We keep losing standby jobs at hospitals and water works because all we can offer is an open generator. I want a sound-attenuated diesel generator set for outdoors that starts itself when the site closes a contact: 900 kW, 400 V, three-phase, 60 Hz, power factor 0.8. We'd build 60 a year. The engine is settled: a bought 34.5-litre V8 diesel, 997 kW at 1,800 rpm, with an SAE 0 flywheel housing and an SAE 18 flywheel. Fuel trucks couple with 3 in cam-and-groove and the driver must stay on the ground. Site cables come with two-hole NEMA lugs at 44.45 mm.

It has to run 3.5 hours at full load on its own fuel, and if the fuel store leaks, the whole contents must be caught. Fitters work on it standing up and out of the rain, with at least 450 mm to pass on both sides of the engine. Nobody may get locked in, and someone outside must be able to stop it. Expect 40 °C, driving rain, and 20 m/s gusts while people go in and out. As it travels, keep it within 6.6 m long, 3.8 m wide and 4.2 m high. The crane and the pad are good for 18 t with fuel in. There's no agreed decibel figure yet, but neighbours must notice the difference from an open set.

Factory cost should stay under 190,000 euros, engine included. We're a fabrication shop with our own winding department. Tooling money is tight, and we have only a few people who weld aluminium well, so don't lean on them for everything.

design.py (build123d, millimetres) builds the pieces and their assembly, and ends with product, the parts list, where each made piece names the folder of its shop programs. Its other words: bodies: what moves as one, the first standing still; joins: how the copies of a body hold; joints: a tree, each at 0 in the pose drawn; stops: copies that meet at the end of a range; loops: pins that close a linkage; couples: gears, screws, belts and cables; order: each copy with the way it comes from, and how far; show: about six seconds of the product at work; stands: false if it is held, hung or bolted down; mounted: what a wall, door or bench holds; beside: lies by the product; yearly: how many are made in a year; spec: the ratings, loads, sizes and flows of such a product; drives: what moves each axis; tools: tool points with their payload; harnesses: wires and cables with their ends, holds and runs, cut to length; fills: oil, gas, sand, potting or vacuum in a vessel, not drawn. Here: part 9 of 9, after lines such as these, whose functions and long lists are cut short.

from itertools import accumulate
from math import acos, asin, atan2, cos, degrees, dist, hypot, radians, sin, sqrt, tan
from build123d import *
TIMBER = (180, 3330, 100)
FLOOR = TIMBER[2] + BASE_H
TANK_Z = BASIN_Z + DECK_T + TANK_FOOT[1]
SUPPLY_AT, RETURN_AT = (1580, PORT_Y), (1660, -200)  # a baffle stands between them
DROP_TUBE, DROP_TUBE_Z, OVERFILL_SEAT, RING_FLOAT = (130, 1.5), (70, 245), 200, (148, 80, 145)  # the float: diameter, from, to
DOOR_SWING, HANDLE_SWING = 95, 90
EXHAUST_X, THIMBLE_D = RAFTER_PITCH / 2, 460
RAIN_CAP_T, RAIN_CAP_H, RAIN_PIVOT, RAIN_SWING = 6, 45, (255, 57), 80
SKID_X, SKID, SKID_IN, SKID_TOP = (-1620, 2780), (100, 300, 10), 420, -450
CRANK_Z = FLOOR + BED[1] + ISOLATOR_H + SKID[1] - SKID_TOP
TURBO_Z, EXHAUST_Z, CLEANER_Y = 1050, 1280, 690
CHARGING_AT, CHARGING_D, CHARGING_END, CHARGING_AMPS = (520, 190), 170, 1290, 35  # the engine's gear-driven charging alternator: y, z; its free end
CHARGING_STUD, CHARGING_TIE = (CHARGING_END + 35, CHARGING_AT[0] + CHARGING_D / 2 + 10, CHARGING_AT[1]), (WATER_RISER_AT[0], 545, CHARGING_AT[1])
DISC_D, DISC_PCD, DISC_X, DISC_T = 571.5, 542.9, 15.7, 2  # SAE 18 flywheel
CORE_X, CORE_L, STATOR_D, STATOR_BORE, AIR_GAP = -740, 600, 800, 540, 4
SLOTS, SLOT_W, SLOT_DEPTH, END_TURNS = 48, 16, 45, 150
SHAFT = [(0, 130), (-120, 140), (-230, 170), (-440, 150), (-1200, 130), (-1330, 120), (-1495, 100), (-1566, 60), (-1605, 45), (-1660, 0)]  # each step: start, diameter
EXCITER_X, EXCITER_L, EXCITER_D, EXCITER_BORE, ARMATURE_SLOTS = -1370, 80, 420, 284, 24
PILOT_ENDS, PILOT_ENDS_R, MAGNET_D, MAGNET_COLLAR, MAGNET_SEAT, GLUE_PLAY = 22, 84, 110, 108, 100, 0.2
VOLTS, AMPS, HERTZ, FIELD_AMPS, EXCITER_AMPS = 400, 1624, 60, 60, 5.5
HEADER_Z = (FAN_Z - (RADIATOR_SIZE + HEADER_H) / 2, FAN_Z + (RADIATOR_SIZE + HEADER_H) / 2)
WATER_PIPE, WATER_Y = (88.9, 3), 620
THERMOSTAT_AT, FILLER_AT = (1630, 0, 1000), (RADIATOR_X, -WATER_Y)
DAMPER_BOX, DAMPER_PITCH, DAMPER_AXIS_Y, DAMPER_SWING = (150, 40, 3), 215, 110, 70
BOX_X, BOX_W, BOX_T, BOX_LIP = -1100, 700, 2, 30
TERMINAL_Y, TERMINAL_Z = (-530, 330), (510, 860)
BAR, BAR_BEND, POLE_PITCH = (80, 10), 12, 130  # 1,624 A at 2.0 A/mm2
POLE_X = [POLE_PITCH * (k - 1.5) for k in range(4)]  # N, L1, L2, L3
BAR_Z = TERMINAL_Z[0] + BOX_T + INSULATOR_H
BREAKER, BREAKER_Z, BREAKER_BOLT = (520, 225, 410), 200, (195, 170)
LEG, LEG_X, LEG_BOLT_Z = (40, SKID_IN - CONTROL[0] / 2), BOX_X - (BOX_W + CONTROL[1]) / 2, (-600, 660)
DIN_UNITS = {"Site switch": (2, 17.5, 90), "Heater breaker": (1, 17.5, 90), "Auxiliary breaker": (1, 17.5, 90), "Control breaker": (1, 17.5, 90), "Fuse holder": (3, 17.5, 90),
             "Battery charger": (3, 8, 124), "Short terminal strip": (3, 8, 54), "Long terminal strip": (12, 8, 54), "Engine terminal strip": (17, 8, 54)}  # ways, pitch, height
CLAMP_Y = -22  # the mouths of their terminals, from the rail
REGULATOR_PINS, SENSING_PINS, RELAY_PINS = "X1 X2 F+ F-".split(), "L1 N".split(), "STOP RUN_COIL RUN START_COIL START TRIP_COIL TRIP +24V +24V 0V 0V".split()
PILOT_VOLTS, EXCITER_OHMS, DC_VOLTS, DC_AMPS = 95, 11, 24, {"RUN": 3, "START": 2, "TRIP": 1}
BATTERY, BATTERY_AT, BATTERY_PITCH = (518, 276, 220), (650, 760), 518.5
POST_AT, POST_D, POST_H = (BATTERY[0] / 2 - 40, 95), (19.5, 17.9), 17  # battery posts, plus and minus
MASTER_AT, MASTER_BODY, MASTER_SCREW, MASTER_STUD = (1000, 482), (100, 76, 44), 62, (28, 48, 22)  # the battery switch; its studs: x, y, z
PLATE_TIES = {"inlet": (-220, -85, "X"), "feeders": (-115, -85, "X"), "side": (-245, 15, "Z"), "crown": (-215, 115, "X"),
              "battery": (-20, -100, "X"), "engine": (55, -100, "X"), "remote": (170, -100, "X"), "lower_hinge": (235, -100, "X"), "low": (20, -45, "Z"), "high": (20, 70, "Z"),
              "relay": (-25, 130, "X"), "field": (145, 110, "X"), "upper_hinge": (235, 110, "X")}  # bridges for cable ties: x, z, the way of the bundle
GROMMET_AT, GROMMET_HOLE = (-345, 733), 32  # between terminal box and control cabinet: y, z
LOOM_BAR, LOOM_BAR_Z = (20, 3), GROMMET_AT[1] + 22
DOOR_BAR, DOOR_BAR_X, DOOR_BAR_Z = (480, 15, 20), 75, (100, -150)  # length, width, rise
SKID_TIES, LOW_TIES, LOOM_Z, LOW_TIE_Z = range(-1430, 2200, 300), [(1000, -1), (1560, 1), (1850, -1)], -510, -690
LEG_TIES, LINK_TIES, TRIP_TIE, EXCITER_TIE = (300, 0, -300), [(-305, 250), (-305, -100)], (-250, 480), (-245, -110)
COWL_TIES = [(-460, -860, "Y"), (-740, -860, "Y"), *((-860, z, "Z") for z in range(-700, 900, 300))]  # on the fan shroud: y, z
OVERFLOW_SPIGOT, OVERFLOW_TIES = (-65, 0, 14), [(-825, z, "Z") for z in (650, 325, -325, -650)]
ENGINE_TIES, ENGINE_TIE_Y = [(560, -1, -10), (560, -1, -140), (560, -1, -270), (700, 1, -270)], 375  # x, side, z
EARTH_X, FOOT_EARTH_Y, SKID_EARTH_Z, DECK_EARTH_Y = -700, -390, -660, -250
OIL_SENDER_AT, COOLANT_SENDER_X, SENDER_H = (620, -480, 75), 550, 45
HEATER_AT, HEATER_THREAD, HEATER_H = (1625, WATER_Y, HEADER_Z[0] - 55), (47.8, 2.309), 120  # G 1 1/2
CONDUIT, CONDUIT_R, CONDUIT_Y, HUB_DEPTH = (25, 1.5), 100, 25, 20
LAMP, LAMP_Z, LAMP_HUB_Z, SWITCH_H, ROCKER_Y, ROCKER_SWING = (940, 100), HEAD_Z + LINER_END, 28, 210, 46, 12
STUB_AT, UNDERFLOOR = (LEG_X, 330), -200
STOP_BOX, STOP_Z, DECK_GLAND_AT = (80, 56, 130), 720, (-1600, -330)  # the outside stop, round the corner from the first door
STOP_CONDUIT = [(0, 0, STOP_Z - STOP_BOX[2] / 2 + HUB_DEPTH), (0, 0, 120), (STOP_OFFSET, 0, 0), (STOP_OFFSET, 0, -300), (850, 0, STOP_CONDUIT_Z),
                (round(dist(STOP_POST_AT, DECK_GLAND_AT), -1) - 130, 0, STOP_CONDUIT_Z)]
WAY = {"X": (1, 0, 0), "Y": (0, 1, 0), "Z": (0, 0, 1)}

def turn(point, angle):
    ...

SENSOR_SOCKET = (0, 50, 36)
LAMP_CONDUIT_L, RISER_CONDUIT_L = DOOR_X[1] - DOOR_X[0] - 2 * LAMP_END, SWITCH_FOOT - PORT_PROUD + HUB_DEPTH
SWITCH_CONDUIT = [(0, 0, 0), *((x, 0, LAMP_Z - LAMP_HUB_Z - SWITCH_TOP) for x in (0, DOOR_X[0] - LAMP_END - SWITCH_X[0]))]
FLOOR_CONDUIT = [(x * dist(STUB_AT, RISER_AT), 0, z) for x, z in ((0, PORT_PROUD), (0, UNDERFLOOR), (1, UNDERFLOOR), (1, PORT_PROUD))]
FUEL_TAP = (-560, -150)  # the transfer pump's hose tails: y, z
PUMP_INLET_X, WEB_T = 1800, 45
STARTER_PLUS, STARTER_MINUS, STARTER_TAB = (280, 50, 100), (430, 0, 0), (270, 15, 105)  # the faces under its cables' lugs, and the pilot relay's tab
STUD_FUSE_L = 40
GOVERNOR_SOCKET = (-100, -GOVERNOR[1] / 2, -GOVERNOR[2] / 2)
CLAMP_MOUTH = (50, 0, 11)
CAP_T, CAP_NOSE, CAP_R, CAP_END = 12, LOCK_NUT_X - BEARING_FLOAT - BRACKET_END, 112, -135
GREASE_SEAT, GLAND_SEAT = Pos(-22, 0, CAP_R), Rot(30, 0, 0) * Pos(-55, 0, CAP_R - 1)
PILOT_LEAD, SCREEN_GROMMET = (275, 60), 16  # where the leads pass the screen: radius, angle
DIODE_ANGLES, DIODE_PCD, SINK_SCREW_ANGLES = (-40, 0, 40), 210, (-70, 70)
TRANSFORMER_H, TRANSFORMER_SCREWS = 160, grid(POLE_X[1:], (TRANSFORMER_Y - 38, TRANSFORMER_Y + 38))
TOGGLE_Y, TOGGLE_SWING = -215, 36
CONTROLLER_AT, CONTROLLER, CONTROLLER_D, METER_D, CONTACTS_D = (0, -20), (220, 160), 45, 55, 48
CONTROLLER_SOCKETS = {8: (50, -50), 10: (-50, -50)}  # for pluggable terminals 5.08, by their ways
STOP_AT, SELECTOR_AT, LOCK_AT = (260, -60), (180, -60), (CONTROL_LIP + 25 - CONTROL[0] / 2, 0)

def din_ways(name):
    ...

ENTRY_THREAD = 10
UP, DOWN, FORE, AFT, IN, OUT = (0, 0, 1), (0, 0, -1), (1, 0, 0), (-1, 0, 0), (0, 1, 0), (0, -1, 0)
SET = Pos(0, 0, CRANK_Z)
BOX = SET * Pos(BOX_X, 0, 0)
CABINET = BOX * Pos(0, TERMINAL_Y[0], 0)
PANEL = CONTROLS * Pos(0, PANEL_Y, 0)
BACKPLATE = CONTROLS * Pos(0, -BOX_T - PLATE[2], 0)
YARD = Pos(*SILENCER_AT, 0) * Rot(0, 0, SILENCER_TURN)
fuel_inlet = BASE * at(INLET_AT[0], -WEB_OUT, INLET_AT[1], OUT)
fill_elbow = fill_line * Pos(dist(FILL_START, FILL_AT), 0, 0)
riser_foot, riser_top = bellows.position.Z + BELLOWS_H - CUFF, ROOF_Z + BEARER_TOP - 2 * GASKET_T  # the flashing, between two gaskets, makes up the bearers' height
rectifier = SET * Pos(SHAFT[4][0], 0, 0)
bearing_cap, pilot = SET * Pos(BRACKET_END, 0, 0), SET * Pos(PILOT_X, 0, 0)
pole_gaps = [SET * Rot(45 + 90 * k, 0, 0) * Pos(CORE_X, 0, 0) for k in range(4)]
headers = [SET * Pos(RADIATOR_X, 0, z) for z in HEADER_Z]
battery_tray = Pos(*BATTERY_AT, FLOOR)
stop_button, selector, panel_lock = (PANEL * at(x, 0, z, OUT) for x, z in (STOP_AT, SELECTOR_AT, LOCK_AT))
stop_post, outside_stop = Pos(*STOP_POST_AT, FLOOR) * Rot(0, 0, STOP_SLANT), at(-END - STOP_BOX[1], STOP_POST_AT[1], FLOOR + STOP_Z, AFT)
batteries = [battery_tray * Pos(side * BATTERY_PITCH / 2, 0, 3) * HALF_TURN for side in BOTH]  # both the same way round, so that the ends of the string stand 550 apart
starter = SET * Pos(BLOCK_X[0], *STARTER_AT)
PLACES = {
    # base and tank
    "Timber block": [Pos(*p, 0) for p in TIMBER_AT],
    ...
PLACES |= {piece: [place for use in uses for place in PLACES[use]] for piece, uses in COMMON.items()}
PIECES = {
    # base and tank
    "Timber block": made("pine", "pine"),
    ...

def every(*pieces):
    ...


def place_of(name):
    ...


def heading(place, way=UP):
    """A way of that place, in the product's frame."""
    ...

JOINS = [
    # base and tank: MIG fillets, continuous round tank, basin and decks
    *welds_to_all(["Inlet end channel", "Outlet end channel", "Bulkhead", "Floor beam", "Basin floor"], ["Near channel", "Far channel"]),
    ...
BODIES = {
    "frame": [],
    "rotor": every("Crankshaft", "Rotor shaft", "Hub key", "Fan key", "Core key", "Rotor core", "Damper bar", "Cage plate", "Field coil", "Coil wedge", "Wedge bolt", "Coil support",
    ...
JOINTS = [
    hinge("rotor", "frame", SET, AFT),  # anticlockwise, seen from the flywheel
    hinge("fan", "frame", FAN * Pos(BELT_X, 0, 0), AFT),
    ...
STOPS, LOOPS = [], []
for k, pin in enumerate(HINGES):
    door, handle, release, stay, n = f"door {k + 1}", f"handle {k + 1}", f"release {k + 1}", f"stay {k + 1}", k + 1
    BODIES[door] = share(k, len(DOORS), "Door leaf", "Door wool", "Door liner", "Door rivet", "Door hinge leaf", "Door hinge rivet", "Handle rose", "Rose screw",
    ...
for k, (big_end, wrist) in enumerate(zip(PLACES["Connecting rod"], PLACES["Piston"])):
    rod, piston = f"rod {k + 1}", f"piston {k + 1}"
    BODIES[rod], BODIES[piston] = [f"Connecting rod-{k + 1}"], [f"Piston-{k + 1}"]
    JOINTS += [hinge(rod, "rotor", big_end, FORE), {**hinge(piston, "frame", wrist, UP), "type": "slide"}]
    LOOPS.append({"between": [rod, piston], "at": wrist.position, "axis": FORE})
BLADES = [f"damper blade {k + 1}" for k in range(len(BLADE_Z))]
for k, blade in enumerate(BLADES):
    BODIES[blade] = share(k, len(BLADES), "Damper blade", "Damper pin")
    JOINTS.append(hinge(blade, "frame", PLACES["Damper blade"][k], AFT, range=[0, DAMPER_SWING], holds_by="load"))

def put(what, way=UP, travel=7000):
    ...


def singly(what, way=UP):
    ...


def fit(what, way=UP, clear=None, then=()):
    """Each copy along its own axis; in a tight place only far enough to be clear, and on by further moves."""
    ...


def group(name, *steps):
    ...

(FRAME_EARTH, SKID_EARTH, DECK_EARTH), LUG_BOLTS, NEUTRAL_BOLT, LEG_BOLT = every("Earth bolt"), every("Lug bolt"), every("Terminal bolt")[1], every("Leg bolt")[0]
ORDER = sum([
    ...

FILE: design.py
    group("silencer", put("Silencer shell"), put("@first partition", heading(YARD, AFT)), put("@second partition", heading(YARD, FORE)), singly(["Silencer inlet", "Exhaust flange-1"], DOWN),
          fit(["Closed dish", "Outlet dish"], FORE), singly(["Silencer outlet", "Stack elbow"], heading(YARD, FORE)), singly(["Stack pipe", "Exhaust flange-2"]),
          put("Shield boss"), singly(["Silencer boss", "Drain plug-2"], DOWN), put("Cradle", DOWN), put("Runner", DOWN)),
    put("@silencer"), put("Flashing"),
], [])

LOOSE_SHIPPED = [*every("Silencer shell", "Closed dish", "Outlet dish", "Partition", "Choke tube", "Silencer inlet", "Silencer outlet", "Stack elbow", "Stack pipe", "Cradle", "Runner",
                        "Shield boss", "Silencer boss", "Exhaust flange", "Flashing"), "Drain plug-2"]


# ================================================================ wiring
# Output, 400 V 1,624 A: stator, four leads a pole, line bars, breaker, load bars. The neutral is linked to the earth bar, and that is strapped to frame, skid and base.
# Excitation: pilot exciter 95 V, regulator board, exciter field 60 V 5.5 A; exciter armature, rotating bridge, main field 60 A.
# Metering, 400 V behind 6 A fuses, and 5 A from the current transformers: alternator loom, terminal strip, metering loom; regulator, controller and three meters.
# Site supply, 230 V 32 A at the inlet, through the site switch: 20 A to the jacket heater; 6 A to the charger and, by two-way switches, the lamps.
# Batteries, 24 V: to the starter, the minus cable through the battery switch; from the 20 A fuse on its stud to charger and 10 A control breaker, and on to relay board and controller.
#   While the engine runs, its own alternator charges them, 28 V 35 A, by a lead to the starter's stud.
#   The relays feed governor (3 A), starter pilot (2 A) and shunt trip (1 A); the stop buttons on the panel and outside, in series, cut the first two.
#   Speed, oil pressure, the coolant's heat and level, fuel level and leak come by the engine loom; selector and remote start go straight to the controller.
# Ways of a terminal strip that bear the same net are bridged.
COLOURS = {"PE": "green-yellow", "N": "blue", "L": "brown", "L1": "brown", "L2": "black", "L3": "grey", "LINE": "brown", "HEATER": "brown", "AUX": "brown",
           "STRAP1": "black", "STRAP2": "grey", "LAMP": "brown", "BAT": "red", "+24V": "red", "0V": "black", "BAT-": "black", "+12V": "black", "F+": "red", "F-": "black"}
ALTERNATOR_WAYS = "TRIP 0V X1 X2 F+ F- CT1 CT2 CT3 CT0 N N"
ENGINE_WAYS = "CHAIN STOP STOP RUN 0V SPEED+ SPEED- OIL COM COOLANT COM +24V LEVEL LEAK COM WATER COM"
HEATER_WAYS, LAMP_WAYS, BATTERY_WAYS = "HEATER N PE", "AUX N PE", "BAT 0V START"


def spot(place, *point):
    return (place * Pos(*point)).position


def guide(frame, *points):
    """Points that the fitter leads a run through."""
    return [spot(frame, *p) for p in points]


def through(conduit, points):
    """Along the middle of a bent conduit."""
    bends = FilletPolyline(*points, radius=CONDUIT_R).edges().filter_by(GeomType.CIRCLE)
    return guide(place_of(conduit), *sorted((tuple(bend @ (k / 4)) for bend in bends for k in range(5)), key=lambda p: abs(p[0])))


def drawn_in(conduit, points, step=60):
    """Back through a conduit, from its last point to just short of its first."""
    path = Wire(FilletPolyline(*points[::-1], radius=CONDUIT_R).edges())
    return guide(place_of(conduit), *(tuple(path @ (run / path.length)) for run in range(0, int(path.length) - 2 * step, step)))


def end(copy, by, nets, point=(0, 0, 0), out=UP, row=FORE, frame=None, **words):
    """A harness's end, in the copy's own coordinates, with its pins' nets in order."""
    frame = frame or place_of(copy)
    return {"on": copy, "by": by, "nets": nets, "at": spot(frame, *point), "out": heading(frame, out), "row": heading(frame, row), **words}


def ring(bolt, d, net, out, rise=0, row=UP):
    """A lug under a bolt's head or a stud's nut; it leaves along a way of the product."""
    return {**end(bolt, f"ring M{d}", net, (0, 0, rise), row=row), "out": out}


def terminals(copy, way, nets, used=slice(None)):
    """The upper or lower mouths of a unit on a rail."""
    piece = copy.rpartition("-")[0]
    (_, pitch, h), xs = DIN_UNITS[piece], din_ways(piece)[used]
    return end(copy, "ferrule", " ".join(nets.split()[used]), (sum(xs) / len(xs), CLAMP_Y, way[2] * h / 2), way, pitch=pitch)


def socket(board, reference, pins):
    return {"board": board, "ref": reference, "nets": " ".join(pins), "out": DOWN}


def hold(frame, point, along, **words):
    return {"at": spot(frame, *point), "along": heading(frame, along), **words}


def taped(copy, frame, point, along):
    return hold(frame, point, along, by="tape", on=copy)


def ties(name, copy, frame, points, along, **words):
    return {f"{name}{k + 1}": hold(frame, p, along, tie=copy, **words) for k, p in enumerate(points)}


def plate_ties(bundle, names):
    return {name: hold(BACKPLATE, (x, -bundle / 2, z), WAY[axis], tie="Mounting plate-1") for name in names.split() for x, z, axis in [PLATE_TIES[name]]}


def door_ties(k, bundle, xs):
    return ties("door", f"Door bar-{k + 1}", PANEL, [(x, BOX_T + DOOR_BAR[2] + bundle / 2, DOOR_BAR_Z[k]) for x in xs], FORE)


def skid_ties(side, bundle, tail):
    """Down a cabinet leg and along the inside of a skid rail; past the engine's branches only the tail goes on."""
    rail, thick, thin = "Far skid rail-1" if side > 0 else "Near skid rail-1", side * (SKID_IN - bundle / 2), side * (SKID_IN - tail / 2)
    return {**ties("leg", f"Cabinet leg-{1 + (side > 0)}", SET, [(LEG_X, thick - side * LEG[1], z) for z in LEG_TIES], UP),
            "corner": guide(SET, (LEG_X + 35, thick - side * (LEG[1] + 5), LOOM_Z + 60)),
            **ties("rail", rail, SET, [(x, thick if x < ENGINE_TIES[0][0] else thin, LOOM_Z) for x in SKID_TIES], FORE),
            **ties("low", rail, SET, [(x, thin, LOW_TIE_Z) for x, s in LOW_TIES if s == side], UP),
            **{f"under{k + 1}": guide(SET, (x, thin, SKID_TOP - SKID[1] - 50)) for k, x in enumerate(x for x, s in LOW_TIES if s == side)},
            **ties("block", "Engine block-1", SET, [(x, side * (ENGINE_TIE_Y + tail / 2), z) for x, s, z in ENGINE_TIES if s == side], UP)}


def gripped(gland):
    return hold(place_of(gland), (0, 0, 15), UP, by=gland)


def harness(name, after, stations, runs, *links, bare=(), **words):
    """Stations are ends, holds and guides; a run names them in turn, with the free lengths between. Bare runs have no cover.

    A link is (ends, nets, size, amps): a wire of each net, or one cable, from each of these ends to the next.
    """
    free = {key: station["nets"].split() for key, station in stations.items() if "nets" in station}

    def pin(key, net):
        k = free[key].index(net)
        if free[key].count(net) > 1:
            free[key][k] = None
        return k + 1

    def via(word):
        return [int(word)] if word.isdigit() else stations[word] if isinstance(stations[word], list) else [word]

    wires, cables = [], []
    for chain, nets, size, amps in links:
        for a, b in zip(chain.split(), chain.split()[1:]):
            cores = [[net, str(pin(a, net)), str(pin(b, net)), COLOURS.get(net, "white"), amps * (net != "PE")] for net in nets.split()]
            if size.endswith("cable"):
                cables.append({"kind": size, "from": a, "to": b, "cores": cores})
            else:
                wires += [[net, f"{a}.{first}", f"{b}.{second}", f"{size} {colour}", load] for net, first, second, colour, load in cores]
    return {"name": name, "after": after, "wires": wires, "cables": cables,
            "runs": [{"via": sum(map(via, run.split()), []), **({} if run in bare else words)} for run in (*runs, *bare)],
            "ends": {key: {word: value for word, value in stations[key].items() if word != "nets"} for key in free},
            "holds": {key: stations[key] for key in " ".join((*runs, *bare)).split() if isinstance(stations.get(key), dict) and key not in free}}


def lead(name, after, start, length, points, finish, size, amps=0, **words):
    """The same nets from one end to another."""
    return harness(name, after, {"start": start, "way": points, "finish": finish}, [f"start {length} way finish"], ("start finish", start["nets"], size, amps), **words)


# ---------------------------------------------------------------- output and earth
STATOR_LEADS = {"N": (425, 435, 515, 530), "L1": (370, 400, 455, 490), "L2": (395, 405, 480, 495), "L3": (465, 455, 550, 555)}  # free lengths
END_WINDING_X, END_WINDING_R = CORE_X - CORE_L / 2 - END_TURNS, STATOR_BORE / 2 + 75
EARTH_STRAP = "120 mm2 flex"


def stator_lead(pole, net, k):
    """One of a pole's four paths: two end under its bar, and two on top."""
    x, y, bolt = END_WINDING_X + 20 + 24 * pole, 166 + 24 * k, LUG_BOLTS[2 * pole + (k + pole // 2) % 2]
    lug = {**(ring(bolt, 12, net, IN) if k > 1 else ring(bolt, 12, net, IN, -BAR[1], DOWN)), "mm2": 185}
    tail = end("Stator winding-1", "lead", net, (x, y, sqrt(END_WINDING_R ** 2 - y ** 2)), frame=SET)
    bow = guide(SET, (x, y, 340), (lug["at"].X, y, 550), (lug["at"].X, y - 40, lug["at"].Z - CRANK_Z))
    return lead(f"Stator lead {net} {k + 1}", LUG_BOLTS[0], tail, STATOR_LEADS[net][k], bow, lug, "185 mm2 silicone", AMPS / 4)


HARNESSES = [
    *(stator_lead(pole, net, k) for pole, net in enumerate(STATOR_LEADS) for k in range(4)),
    harness("Neutral link", NEUTRAL_BOLT,
            {"neutral": ring(NEUTRAL_BOLT, 12, "PE", AFT), "earth": ring(every("Earth bar bolt")[2], 10, "PE", UP),
             **ties("tie", "Breaker cabinet-1", CABINET, [(x, -11, z) for x, z in LINK_TIES], UP)},
            ["neutral 285 tie1 365 tie2 350 earth"], ("neutral earth", "PE", EARTH_STRAP, 0)),
    lead("Frame strap", every("Cabinet bolt")[0], ring(every("Earth bar bolt")[1], 10, "PE", FORE), 260, [], ring(FRAME_EARTH, 12, "PE", AFT), EARTH_STRAP),
    lead("Skid strap", SKID_EARTH, ring(FRAME_EARTH, 12, "PE", IN), 380, guide(SET, (EARTH_X, -300, -420), (EARTH_X, -300, -530)), ring(SKID_EARTH, 12, "PE", UP), EARTH_STRAP),
    lead("Base strap", every("Skid bolt")[0], ring(SKID_EARTH, 12, "PE", DOWN), 320, [], ring(DECK_EARTH, 12, "PE", OUT), EARTH_STRAP),
    lead("Door strap", "Cabinet hinge rivet-1", ring("Earth stud-2", 6, "PE", OUT, BOX_T), 440, guide(BACKPLATE, (350, -50, -245), (350, -150, -150)),
         ring("Earth stud-3", 6, "PE", UP, BOX_T), "6 mm2 flex"),
]


# ---------------------------------------------------------------- excitation
FIELD_LEAD, ON_SHAFT, PILOT_PLUG = "10 mm2 silicone", SHAFT[3][1] / 2 + 4, (-12, 0, 235)
LINK_SHIFT = (20, 10)  # a field link's band, from the middle between two poles: degrees round the shaft, and along it so that the links pass each other


def tail_side(k, way):
    """The coils are wound alike, so the current enters (way 1) and leaves (-1) every other one by the opposite tails: north and south poles alternate."""
    return way if k % 2 else -way


def field_tail(k, way, net):
    return end(f"Field coil-{k + 1}", "lead", net, (-CORE_L / 2 - 32, 40 * tail_side(k, way), 0), DOWN)


def exciter_tail(k, way, net):
    return end(f"Exciter coil-{k + 1}", "lead", net, (EXCITER_L / 2 + 23, 12 * tail_side(k, way), 14), FORE, IN)


def armature_lead(diode, net, angle):
    tail = end("Armature winding-1", "lead", net, (EXCITER_L / 2 + 32, *turn((122, 0), angle)), FORE, IN)
    return lead(f"{diode} lead", "@armature", tail, 45, [], end(diode, "solder", net, (0, 0, 28)), "6 mm2 silicone", round(FIELD_AMPS / sqrt(3)))


def pilot_plug(out, mates):
    """One half of the pair that is clipped to the screen; its housing goes on when the wires have been threaded."""
    return end("Inlet screen-1", "Deutsch 2", "X1 X2", PILOT_PLUG, out, UP, mates=mates, fitted_in_place=True)


def field_lead(net, bolt, angle, coil, way, run):
    """From a diode plate through the hub's hole, and along the shaft to a coil."""
    hole = rectifier * Rot(angle, 0, 0)
    return harness(f"Field lead {net}", "@armature",
                   {"plate": ring(bolt, 8, net, heading(hole, UP)), "bow": guide(hole, (-55, 20, 135)), "hub": hold(hole, (-20, 0, DIODE_PCD / 2), FORE, by="glue", on="Rectifier hub-1"),
                    "band": taped("Rotor shaft-1", hole, (60, 0, ON_SHAFT), FORE), "wrap": taped("Rotor shaft-1", hole * Rot(45, 0, 0), (110, 0, ON_SHAFT), IN), "coil": field_tail(coil, way, net)},
                   [run], ("plate coil", net, FIELD_LEAD, FIELD_AMPS))


HARNESSES += [
    *(armature_lead(f"{piece}-{k + 1}", net, angle + half) for piece, half in (("Diode", 0), ("Reverse diode", 180)) for k, (net, angle) in enumerate(zip("UVW", DIODE_ANGLES))),
    field_lead("R+", "Diode plate bolt-2", 0, 0, 1, "plate 105 bow hub 90 band 110 coil"),
    field_lead("R-", "Diode plate bolt-4", 180, 3, -1, "plate 105 bow hub 90 band 90 wrap 135 coil"),
    *(harness(f"Field link {k + 1}", "@poles", {"start": field_tail(k, -1, f"R{k + 1}"), "finish": field_tail(k + 1, 1, f"R{k + 1}"),
                                                "band": taped("Rotor shaft-1", pole_gaps[k] * Rot(-LINK_SHIFT[0] * tail_side(k, -1), 0, 0), (-CORE_L / 2 - 32 + LINK_SHIFT[1] * tail_side(k, -1), 0, ON_SHAFT), IN)},
              ["start 110 band 110 finish"], ("start finish", f"R{k + 1}", FIELD_LEAD, FIELD_AMPS)) for k in range(3)),
    *(lead(f"Exciter link {k + 1}", "Exciter coil-8", exciter_tail(k, -1, f"F{k + 1}"), 150, [], exciter_tail(k + 1, 1, f"F{k + 1}"), "1.5 mm2 silicone", EXCITER_AMPS) for k in range(7)),
    harness("Pilot lead", "@pilot stator",
            {"winding": end("Pilot winding-1", "lead", "X1 X2", (0, 0, PILOT_ENDS_R + 1 - CAP_R), frame=bearing_cap * GLAND_SEAT), "gland": gripped("Pilot gland-1"),
             "clip": taped("Inlet screen-1", place_of("Inlet screen-1"), (-5, -100, 190), UP), "plug": pilot_plug(OUT, "Alternator loom.pilot")},
            ["winding 44 gland 145 clip 100 plug"], ("winding plug", "X1 X2", "1.5 mm2 silicone", EXCITER_AMPS), cover="braid"),

    harness("Alternator loom", "Grommet-1",
            {"first": exciter_tail(0, 1, "F+"), "last": exciter_tail(7, -1, "F-"), "exciter": hold(SET, (-1275, 70, 205), UP),
             "lacing": taped("Stator winding-1", SET, (END_WINDING_X - 3, 0, 310), UP), "window": guide(SET, (END_WINDING_X - 3, 0, 410)),
             "pilot": pilot_plug(IN, "Pilot lead.plug"),
             "screen": guide(place_of("Screen grommet-1"), (0, 0, 20), (0, 0, -20)), "seat": taped("End bracket-1", SET * Rot(PILOT_LEAD[1], 0, 0), (EXCITER_X, EXCITER_D / 2 + 21, 0), FORE),
             "over": guide(BOX, (-130, 20, 540), (EXCITER_TIE[0], 0, 535)), **ties("floor", "Terminal box-1", BOX, [(*EXCITER_TIE, TERMINAL_Z[0] + 6)], IN),
             "rise": guide(BOX, (-280, -250, 530), (-280, -335, 700)), "exit": hold(BOX, (-305, GROMMET_AT[0], GROMMET_AT[1] + 5), FORE),
             **ties("bar", "Loom bar-1", BOX, [(x - POLE_PITCH / 2, GROMMET_AT[0], LOOM_BAR_Z - 7) for x in POLE_X], FORE),
             **{net: ring(screw, 6, net, FORE) for net, screw in zip(STATOR_LEADS, every("Sensing screw"))},
             **{f"ct{n}": end(f"Current transformer-{n}", "ferrule", f"CT{n} CT0", (0, 0, TRANSFORMER_H), pitch=20) for n in (1, 2, 3)},
             "trip": end("Breaker-1", "lead", "TRIP 0V", (TRIP_TIE[0], -20, BREAKER[2] / 2)), **ties("back", "Breaker cabinet-1", CABINET, [(TRIP_TIE[0], -5, TRIP_TIE[1])], UP, after="Breaker-1"),
             "sill": guide(CABINET, (-262, -15, BAR_Z - 30), (-268, 40, BAR_Z)), "grommet": guide(BOX, (-BOX_W / 2, *GROMMET_AT), (-BOX_W / 2 - 70, *GROMMET_AT)),
             "fork": hold(BACKPLATE, (240, -45, -72), FORE), "fuses": terminals("Fuse holder-1", DOWN, "L1 L2 L3"), "strip": terminals("Long terminal strip-1", DOWN, ALTERNATOR_WAYS)},
            ["first 115 exciter 165 lacing 500 window over floor1 420 rise exit 240 grommet fork 180 strip", "last 110 exciter", "pilot 295 screen seat 120 exciter", "fork 75 fuses", "trip 80 back1 380 sill exit",
             "L3 215 bar4 130 bar3 130 bar2 130 bar1 50 exit", "L2 215 bar3", "L1 210 bar2", "N 210 bar1", "ct3 135 bar4", "ct2 130 bar3", "ct1 130 bar2"],
            ("first strip", "F+", "1.5 mm2 silicone", EXCITER_AMPS), ("last strip", "F-", "1.5 mm2 silicone", EXCITER_AMPS), ("pilot strip", "X1 X2", "1.5 mm2 silicone", EXCITER_AMPS),
            *((net, net.split()[0], "1.5 mm2 600 V", 0.1) for net in ("L1 fuses", "L2 fuses", "L3 fuses", "N strip")), ("trip strip", "TRIP 0V", "1.5 mm2 600 V", DC_AMPS["TRIP"]),
            *((f"ct{n} strip", f"CT{n}", "2.5 mm2 600 V", 4) for n in (1, 2, 3)), ("ct3 ct2 ct1 strip", "CT0", "2.5 mm2 600 V", 4), cover="braid"),
]

# ---------------------------------------------------------------- the control cabinet
HARNESSES += [
    harness("Site supply", "Site inlet-1",
            {"site": end("Site inlet-1", "screw", "L N PE", (0, 0, -ENTRY_THREAD), DOWN, pitch=9), "stud": ring("Earth stud-1", 6, "PE", IN, BOX_T),
             "switch_in": terminals("Site switch-1", DOWN, "L N"), "switch_out": terminals("Site switch-1", UP, "LINE N"),
             "heater_in": terminals("Heater breaker-1", UP, "LINE"), "heater_out": terminals("Heater breaker-1", DOWN, "HEATER"),
             "aux_in": terminals("Auxiliary breaker-1", UP, "LINE"), "aux_out": terminals("Auxiliary breaker-1", DOWN, "AUX"),
             "heater": terminals("Short terminal strip-1", UP, HEATER_WAYS), "lamps": terminals("Short terminal strip-2", UP, LAMP_WAYS),
             "charger": terminals("Battery charger-1", DOWN, LAMP_WAYS), **plate_ties(12, "inlet feeders side crown"), "fork": hold(BACKPLATE, (-175, -10, -85), FORE)},
            ["site 265 inlet 50 fork 65 feeders 65 charger", "stud 145 inlet", "inlet 130 side 120 crown 80 switch_out", "crown 130 heater_in", "crown 115 aux_in",
             "inlet 80 switch_in", "inlet 110 heater", "fork 65 heater_out", "fork 75 aux_out", "fork 90 lamps"],
            ("site switch_in", "L N", "6 mm2", 19), ("site stud heater", "PE", "6 mm2", 0), ("switch_out heater_in", "LINE", "6 mm2", 19), ("heater_in aux_in", "LINE", "6 mm2", 1.6),
            ("switch_out heater", "N", "6 mm2", 19), ("heater_out heater", "HEATER", "4 mm2", 17.4), ("aux_out lamps charger", "AUX", "1.5 mm2", 1.6), ("heater lamps charger", "N PE", "1.5 mm2", 1.6)),
    harness("Control loom", "Site inlet-1",
            {"supply": terminals("Short terminal strip-3", UP, BATTERY_WAYS), "charger": terminals("Battery charger-1", UP, "BAT 0V 0V"),
             "breaker_in": terminals("Control breaker-1", DOWN, "BAT"), "breaker_out": terminals("Control breaker-1", UP, "+24V"),
             "trip": terminals("Long terminal strip-1", UP, ALTERNATOR_WAYS, slice(2)), "strip": terminals("Engine terminal strip-1", UP, ENGINE_WAYS, slice(3, None)),
             "chain": terminals("Engine terminal strip-1", UP, ENGINE_WAYS, slice(3)),
             "board": socket("Relay board-1", "J1", RELAY_PINS), "start": end("Remote inlet-1", "solder", "REMOTE COM", (0, 0, -ENTRY_THREAD), DOWN, pitch=6),
             "stop": end("Contact block-1", "ferrule", "+24V CHAIN", (STOP_AT[0], 38, STOP_AT[1] - 22), DOWN, frame=PANEL, pitch=10),
             "selector": end("Contact block-2", "ferrule", "MANUAL COM AUTO", (SELECTOR_AT[0], 38, SELECTOR_AT[1] - 22), DOWN, frame=PANEL, pitch=10),
             **{key: end("Controller-1", f"pluggable 5.08 {ways}", nets, (x, CONTROLLER_D, z), IN) for key, nets, (ways, (x, z)) in
                zip(("outputs", "inputs"), ("+24V 0V STOP RUN_COIL START_COIL TRIP_COIL MANUAL AUTO", "SPEED+ SPEED- OIL COOLANT LEVEL LEAK WATER REMOTE COM COM"), CONTROLLER_SOCKETS.items())},
             **plate_ties(15, "battery engine remote lower_hinge low high relay"), **door_ties(1, 15, (275, 215, 100, 0)),
             "drop": taped("Mounting plate-1", BACKPLATE, (195, -4, -215), UP),
             "sag": guide(BACKPLATE, (360, -20, -150), (375, -120, -190))},
            ["low 75 engine 115 remote 65 lower_hinge 500 sag door1 60 door2 115 door3 100 door4 170 inputs", "supply 80 battery 80 low 115 high 85 relay 85 board", "breaker_in 85 battery", "high 60 breaker_out",
             "high 75 trip", "relay 90 charger", "remote 95 strip", "engine 65 chain", "remote 140 drop 120 start", "door1 90 stop", "door2 95 selector", "door3 120 outputs"],
            ("supply breaker_in charger", "BAT", "4 mm2", 10), ("supply charger", "0V", "4 mm2", 10), ("breaker_out board", "+24V", "1.5 mm2", 4), ("charger board", "0V", "1.5 mm2", 1),
            ("supply strip trip", "0V", "1.5 mm2", DC_AMPS["RUN"]), ("breaker_out strip", "+24V", "1 mm2", 0.02),
            *((f"board {key}", net, "1.5 mm2", amps) for key, (net, amps) in zip(("strip", "supply", "trip"), DC_AMPS.items())),
            *((ends, net, "1.5 mm2 flex", DC_AMPS["RUN"]) for ends, net in (("board stop", "+24V"), ("stop chain", "CHAIN"), ("chain board", "STOP"))),
            *((f"{key} outputs", net, "1 mm2 flex", 0.4) for key, net in (("stop", "+24V"), ("chain", "STOP"), ("board", "0V"))),
            ("board outputs", "RUN_COIL START_COIL TRIP_COIL", "0.75 mm2 flex", 0.03), ("selector outputs", "MANUAL AUTO", "0.75 mm2", 0.01), ("selector inputs", "COM", "0.75 mm2", 0.01),
            ("strip inputs", "OIL COOLANT LEVEL LEAK WATER COM", "0.75 mm2 flex", 0.02), ("strip inputs", "SPEED+ SPEED-", "2x0.34 screened cable", 0.01),
            ("start inputs", "REMOTE", "0.75 mm2 flex", 0.01), ("start strip", "COM", "0.75 mm2", 0.01), cover="spiral"),
    harness("Metering loom", "Site inlet-1",
            {"strip": terminals("Long terminal strip-1", UP, ALTERNATOR_WAYS, slice(2, None)), "fuses": terminals("Fuse holder-1", UP, "L1 L2 L3"),
             "power": socket("Regulator board-1", "J1", REGULATOR_PINS), "sensing": socket("Regulator board-1", "J2", SENSING_PINS),
             "controller": end("Controller-1", "ferrule", "L1 L2 L3 N CT1 CT2 CT3 CT0", (0, CONTROLLER_D, 50), IN, pitch=8),
             **{key: end(meter, "ferrule", nets, (0, METER_D, -25), IN, pitch=20) for key, nets, meter in zip(("volts", "amps", "hertz"), ("L2 L3", "CT1 CT1", "L1 N"), every("Meter"))},
             **plate_ties(15, "field upper_hinge"), **door_ties(0, 15, (305, 190, 60, -80))},
            ["strip 95 field 90 upper_hinge 460 door1 115 door2 130 door3 140 door4 115 volts", "power 95 field", "sensing 150 upper_hinge", "fuses 80 upper_hinge",
             "door2 110 hertz", "door3 120 amps", "door3 120 controller"],
            ("strip power", "X1 X2 F+ F-", "1.5 mm2 600 V", EXCITER_AMPS), ("strip sensing", "N", "1 mm2 600 V", 0.01), ("fuses sensing", "L1", "1 mm2 600 V", 0.01),
            *((chain, nets, "1 mm2 600 V flex", 0.05) for chain, nets in (("fuses hertz controller", "L1"), ("volts fuses controller", "L2 L3"), ("strip hertz controller", "N"))),
            ("strip amps controller", "CT1", "2.5 mm2 flex", 4), ("strip controller", "CT2 CT3 CT0", "2.5 mm2 flex", 4), cover="spiral"),
]

# ---------------------------------------------------------------- engine, tank, batteries and lamps
BETWEEN_LAMPS = "STRAP1 STRAP2 LAMP N PE"
BATTERY_CABLE, CHARGE_AMPS = "95 mm2 flex", 10


def in_a_row(name, n):
    return f" {SKID_TIES.step} ".join(f"{name}{k + 1}" for k in range(n))


def sender(copy, nets):
    return end(copy, "Deutsch 2", nets, (0, 0, SENDER_H), fitted_in_place=True, keyed="by the length of its branch")


def clamped(copy, net):
    return end(copy, "screw", net, CLAMP_MOUTH, FORE, IN)


def master_stud(side, net, out):
    return end("Battery switch-1", "ring M10", net, (side * MASTER_STUD[0], *MASTER_STUD[1:]), out, IN)


def hub(copy, nets, side, z=0):
    """The terminals behind a conduit hub of a lamp or a switch."""
    if copy.startswith("Lamp"):
        return end(copy, "spring", nets, (side * (LAMP[0] / 2 - HUB_DEPTH), CONDUIT_Y, z), (side, 0, 0), IN, pitch=3.5)
    return end(copy, "spring", nets, (0, CONDUIT_Y, side * (SWITCH_H / 2 - HUB_DEPTH)), (0, 0, side), IN, pitch=3.5)


HARNESSES += [
    harness("Engine loom", LEG_BOLT,
            {"strip": terminals("Engine terminal strip-1", DOWN, ENGINE_WAYS, slice(3, None)), "gland": gripped("Loom gland-1"), **skid_ties(-1, 15, 7),
             "chain": terminals("Engine terminal strip-1", DOWN, ENGINE_WAYS, slice(2)), "exit": gripped("Lamp gland-2"), "deck": {**gripped("Lamp gland-3"), "after": "@set"},
             "slack": guide(Pos(*DECK_GLAND_AT, FLOOR), (0, 100, 320)), "under": guide(stop_post * Pos(STOP_CONDUIT[-1]), (125, 0, 70), (95, 0, 20), (40, 0, 0)),
             "conduit": drawn_in("Stop conduit-1", STOP_CONDUIT),
             "stop": end("Stop box-1", "spring", "CHAIN STOP", STOP_CONDUIT[0], DOWN, frame=stop_post, pitch=3.5, after="@set"),
             "pickup": sender("Speed pickup-1", "SPEED+ SPEED-"), "oil": sender("Oil sender-1", "OIL COM"), "coolant": sender("Coolant sender-1", "COOLANT COM"),
             "governor": end("Governor-1", "Deutsch 12", "RUN 0V", GOVERNOR_SOCKET, DOWN), "water": sender("Coolant level switch-1", "WATER COM"),
             **ties("cowl", "Fan shroud-1", place_of("Fan shroud-1"), [(-3, y, z) for y, z, _ in COWL_TIES[:2]], IN),
             **ties("post", "Fan shroud-1", place_of("Fan shroud-1"), [(-3, y, z) for y, z, _ in COWL_TIES[2:]], UP), "round": guide(headers[1], (-245, -930, -70), (-100, -1010, -45)),
             "gauge": end("Level gauge-1", "Deutsch 2", "+24V LEVEL", SENSOR_SOCKET, IN, after="@set"), "leak": end("Leak switch-1", "Deutsch 2", "LEAK COM", SENSOR_SOCKET, IN, after="@set")},
            [f"strip 120 gland 395 leg1 300 leg2 300 leg3 300 corner {in_a_row('rail', 11)} 395 low2 320 under2 leak", "rail6 245 pickup",
             "rail7 350 block3 130 block2 130 block1 345 coolant", "block1 160 oil", "rail7 380 governor", "rail8 410 low1 320 under1 gauge",
             f"rail11 300 rail12 300 rail13 350 cowl1 280 cowl2 230 {in_a_row('post', 6)} 435 round water"],
            ("strip governor", "RUN 0V", "1.5 mm2", DC_AMPS["RUN"]), ("strip pickup", "SPEED+ SPEED-", "2x0.5 screened cable", 0.01), ("strip oil", "OIL COM", "1 mm2", 0.02),
            ("strip coolant", "COOLANT COM", "1 mm2", 0.02), ("strip gauge", "+24V LEVEL", "1 mm2", 0.02), ("strip leak", "LEAK COM", "1 mm2", 0.02),
            ("strip water", "WATER COM", "1 mm2", 0.02), ("chain stop", "CHAIN STOP", "2x1.5 cable", DC_AMPS["RUN"]),
            bare=["chain 125 exit 475 leg1", "leg3 680 slack deck 2625 under conduit stop"], cover="braid"),
    harness("Auxiliary cables", LEG_BOLT,
            {**{key: terminals(f"Short terminal strip-{n}", DOWN, nets) for n, key, nets in ((1, "mains", HEATER_WAYS), (2, "lamps", LAMP_WAYS), (3, "battery", BATTERY_WAYS))},
             "gland1": gripped("Cable gland-1"), "gland2": gripped("Lamp gland-1"), "gland3": gripped("Cable gland-2"), **skid_ties(1, 21, 11),
             "conduit": through("Floor conduit-1", FLOOR_CONDUIT), "stub": guide(Pos(*STUB_AT, FLOOR), (0, 0, 200)), "switch": {**hub("Light switch-1", LAMP_WAYS, -1), "after": "@set"},
             "loop": guide(SET, (*HEATER_AT[:2], -830)), "heater": end("Jacket heater-1", "lead", HEATER_WAYS, (0, 0, HEATER_H)),
             "tails": {**hold(starter, (470, -70, -85), UP, by="strip"), "nets": BATTERY_WAYS}, "round": guide(starter, (455, -55, 100)),
             "fuse": end("Stud fuse-1", "screw", "BAT", (0, 0, STUD_FUSE_L)), "minus": end("Starter-1", "ring M12", "0V", STARTER_MINUS, OUT, FORE),
             "pilot": end("Starter-1", "spade 6.3", "START", STARTER_TAB, FORE, IN)},
            [f"mains 125 gland1 310 leg1 300 leg2 300 leg3 300 corner {in_a_row('rail', 10)} 390 low1 620 under1 loop heater", "lamps 125 gland2 370 leg1", "battery 120 gland3 445 leg1",
             "leg3 3420 stub conduit switch", "rail7 465 block1 50 tails 130 minus", "tails 390 round fuse", "tails 405 round pilot"],
            ("mains heater", HEATER_WAYS, "3x4 cable", 17.4), ("lamps switch", LAMP_WAYS, "3x1.5 cable", 0.3), ("battery tails", BATTERY_WAYS, "3x4 cable", CHARGE_AMPS),
            ("tails fuse", "BAT", "4 mm2", CHARGE_AMPS), ("tails minus", "0V", "4 mm2", CHARGE_AMPS), ("tails pilot", "START", "4 mm2", DC_AMPS["START"])),
    lead("Plus cable", "Plus clamp-1", clamped("Plus clamp-1", "BAT"), 980, guide(starter, (130, 400, -480), (270, 260, -150), (288, 190, 100)),
         ring("Stud fuse-1", 12, "BAT", IN), BATTERY_CABLE, CHARGE_AMPS),
    harness("Charging lead", "Plus clamp-1",
            {"stud": end("Engine block-1", "ring M8", "BAT", CHARGING_STUD, AFT, IN), "tie": hold(SET * Pos(0, 5, 0), CHARGING_TIE, AFT, tie="Engine block-1"),
             "starter": ring("Stud fuse-1", 12, "BAT", UP)}, ["stud 490 tie 440 starter"], ("stud starter", "BAT", "16 mm2 flex", CHARGING_AMPS)),
    lead("Minus cable", "Plus clamp-1", clamped("Minus clamp-2", "BAT-"), 455, [], master_stud(1, "BAT-", DOWN), BATTERY_CABLE, CHARGE_AMPS),
    lead("Starter return", "Plus clamp-1", master_stud(-1, "0V", AFT), 475, [], end("Starter-1", "ring M12", "0V", STARTER_MINUS, DOWN, FORE), BATTERY_CABLE, CHARGE_AMPS),
    lead("Battery link", "Plus clamp-1", clamped("Minus clamp-1", "+12V"), 495, guide(battery_tray, (-POST_AT[0], 0, BATTERY[2] + 70)), clamped("Plus clamp-2", "+12V"), BATTERY_CABLE, CHARGE_AMPS),
    {**harness("Overflow hose", LEG_BOLT,
               {"cap": end("Pressure cap-1", "fitting", "", OVERFLOW_SPIGOT, AFT, IN), "over": guide(place_of("Fan shroud-1"), (60, -660, 1060), (-50, -780, 900)),
                **ties("cowl", "Fan shroud-1", place_of("Fan shroud-1"), [(-6, y, z) for y, z, _ in OVERFLOW_TIES], DOWN),
                "spout": {"by": "open", "nets": "", "at": spot(place_of("Fan shroud-1"), -50, -825, -1300), "out": UP}},
               ["cap 650 over cowl1 325 cowl2 650 cowl3 325 cowl4 675 spout"]),
     "cables": [{"kind": "PU hose", "d": 12, "from": "cap", "to": "spout"}]},
    *(lead(f"Switch drop {n}", "Riser conduit-1", hub(f"Light switch-{n}", nets, 1), 1575, through(f"Switch conduit-{n}", SWITCH_CONDUIT), hub(f"Lamp-{n}", nets, -1, -LAMP_HUB_Z), "4x1.5 cable", 0.3)
      for n, nets in ((1, "STRAP1 STRAP2 N PE"), (2, "STRAP1 STRAP2 LAMP PE"))),
    lead("Lamp link", "Riser conduit-1", hub("Lamp-1", BETWEEN_LAMPS, 1, LAMP_HUB_Z), round(LAMP_CONDUIT_L), [], hub("Lamp-2", BETWEEN_LAMPS, -1, LAMP_HUB_Z), "5x1.5 cable", 0.3),
]


def mate(copy, standard, place, way):
    return [copy, standard, place.position, heading(place, way)]


def flow(medium, bar, bore, inlet, outlet):
    return {"of": medium, "bar": bar, "bore": bore, "in": inlet, "out": outlet}


product = {
    "name": "Sound-attenuated diesel generator set, 900 kW",
    "yearly": 60,
    "pieces": {name: entry if "bought" in entry else {"folder": name.lower().replace(" ", "_"), **entry} for name, entry in PIECES.items()},
    "bodies": BODIES,
    "joins": JOINS,
    "joints": JOINTS,
    "stops": STOPS,
    "loops": LOOPS,
    "couples": [{"follows": body, "drive": "rotor", "between": [pulley, "Crankshaft-1"], "belt": "Belt-1"} for body, pulley in (("fan", "Fan pulley-1"), ("idler", "Idler pulley-1"))],
    "drives": [{"joint": "rotor", "by": ["Engine block-1", "Crankshaft-1"], "rated": 5289, "peak": 5289, "speed": 10800, "brake": False}],  # 997 kW at 1800 rpm
    "tools": [],
    "fills": [{"in": "Tank trough-1", "of": "diesel oil", "litres": 1136}, *({"in": tank, "of": "water and glycol", "litres": 50} for tank in every("Bottom tank", "Top tank"))],
    "harnesses": HARNESSES,
    "stands": False,
    "mounted": every("Near channel", "Far channel"),  # bolted to its pad by eight M20 anchors; the timbers carry it only in storage
    "beside": LOOSE_SHIPPED,
    "order": ORDER,
    "show": [
        {"move": {"handle 1": HANDLE_SWING, "handle 2": HANDLE_SWING}, "seconds": 0.5},
        {"move": {"door 1": DOOR_SWING, "door 2": DOOR_SWING}, "seconds": 1.5},
        {"move": {"selector": 45, "handle 1": 0, "handle 2": 0}, "seconds": 0.3},
        {"move": {"rotor": 720, "rain flap": RAIN_SWING, **dict.fromkeys(BLADES, DAMPER_SWING)}, "seconds": 1.5},
        {"move": {"rotor": 1080, "breaker handle": TOGGLE_SWING}, "seconds": 0.5, "steady": True},
        {"move": {"rotor": 2520}, "seconds": 2, "steady": True},
    ],
    "spec": {
        "grams": 14_450_000,  # an estimate, with a full tank: open set 9.3 t, base and tank 2.6 t, enclosure 1.2 t, silencer 0.4 t, fuel 0.95 t
        "volts": VOLTS, "amps": AMPS, "hz": HERTZ, "watts": 900_000, "ka": 13, "watts_lost": 45_000, "cooling": "IC01", "ip": "IP23",
        "mates": [mate("Engine block-1", "SAE housing 0", SET, AFT), mate("Adaptor-1", "SAE adaptor 0", SET, AFT),
                  mate("Crankshaft-1", "SAE flywheel 18", SET * Pos(DISC_X, 0, 0), AFT), mate("Drive disc-3", "SAE disc 18", SET * Pos(DISC_X, 0, 0), AFT),
                  ["Load bar-2", "NEMA pad 4"], ["Line bar-2", "bar end 80"], ["Current transformer-1", "CT window 80"],
                  ["Battery-1", "battery post +"], mate("Battery-1", "battery post -", batteries[0] * Pos(*POST_AT, BATTERY[2]), UP),
                  mate("Control door-1", "22 mm hole", stop_button, UP), ["Stop collar-1", "22 mm device"],
                  mate("Control door-1", "cutout 96", PLACES["Meter"][0], OUT), ["Meter-1", "meter 96"], ["DIN rail-1", "DIN rail"]],
        "flows": [flow("diesel oil", 0.2, 70, spot(fuel_inlet, 0, 0, 130), spot(fill_elbow, 0, DROP_TUBE[0] / 2 - 10, DROP_TUBE_Z[0] + 15)),
                  flow("diesel oil", 0.2, 13, (*SUPPLY_AT, TIMBER[2] + TANK_Z + 40), spot(SET, SUPPLY_AT[0], FUEL_TAP[0], FUEL_TAP[1] + 20)),
                  flow("water", 0.7, 70, spot(SET * Pos(*THERMOSTAT_AT), 0, 0, -50), headers[1].position),
                  flow("water", 0.7, 70, headers[0].position, spot(SET, PUMP_INLET_X - 50, WATER_Y, HEADER_Z[0])),
                  flow("exhaust gas", 0.07, 280, spot(SET, EXHAUST_X, 0, TURBO_Z), (EXHAUST_X, 0, riser_top - 20))],
        "loads": [{"joint": "rotor", "newton_metres": 5289}, {"in": "Tank trough-1", "bar": 0.2}, *({"in": tank, "bar": 0.7} for tank in every("Bottom tank", "Top tank"))],
        "swap": {"pull": OUT, "grip": "Breaker-1", "release": "bolts", "live": False, "tools": True},
    },
}
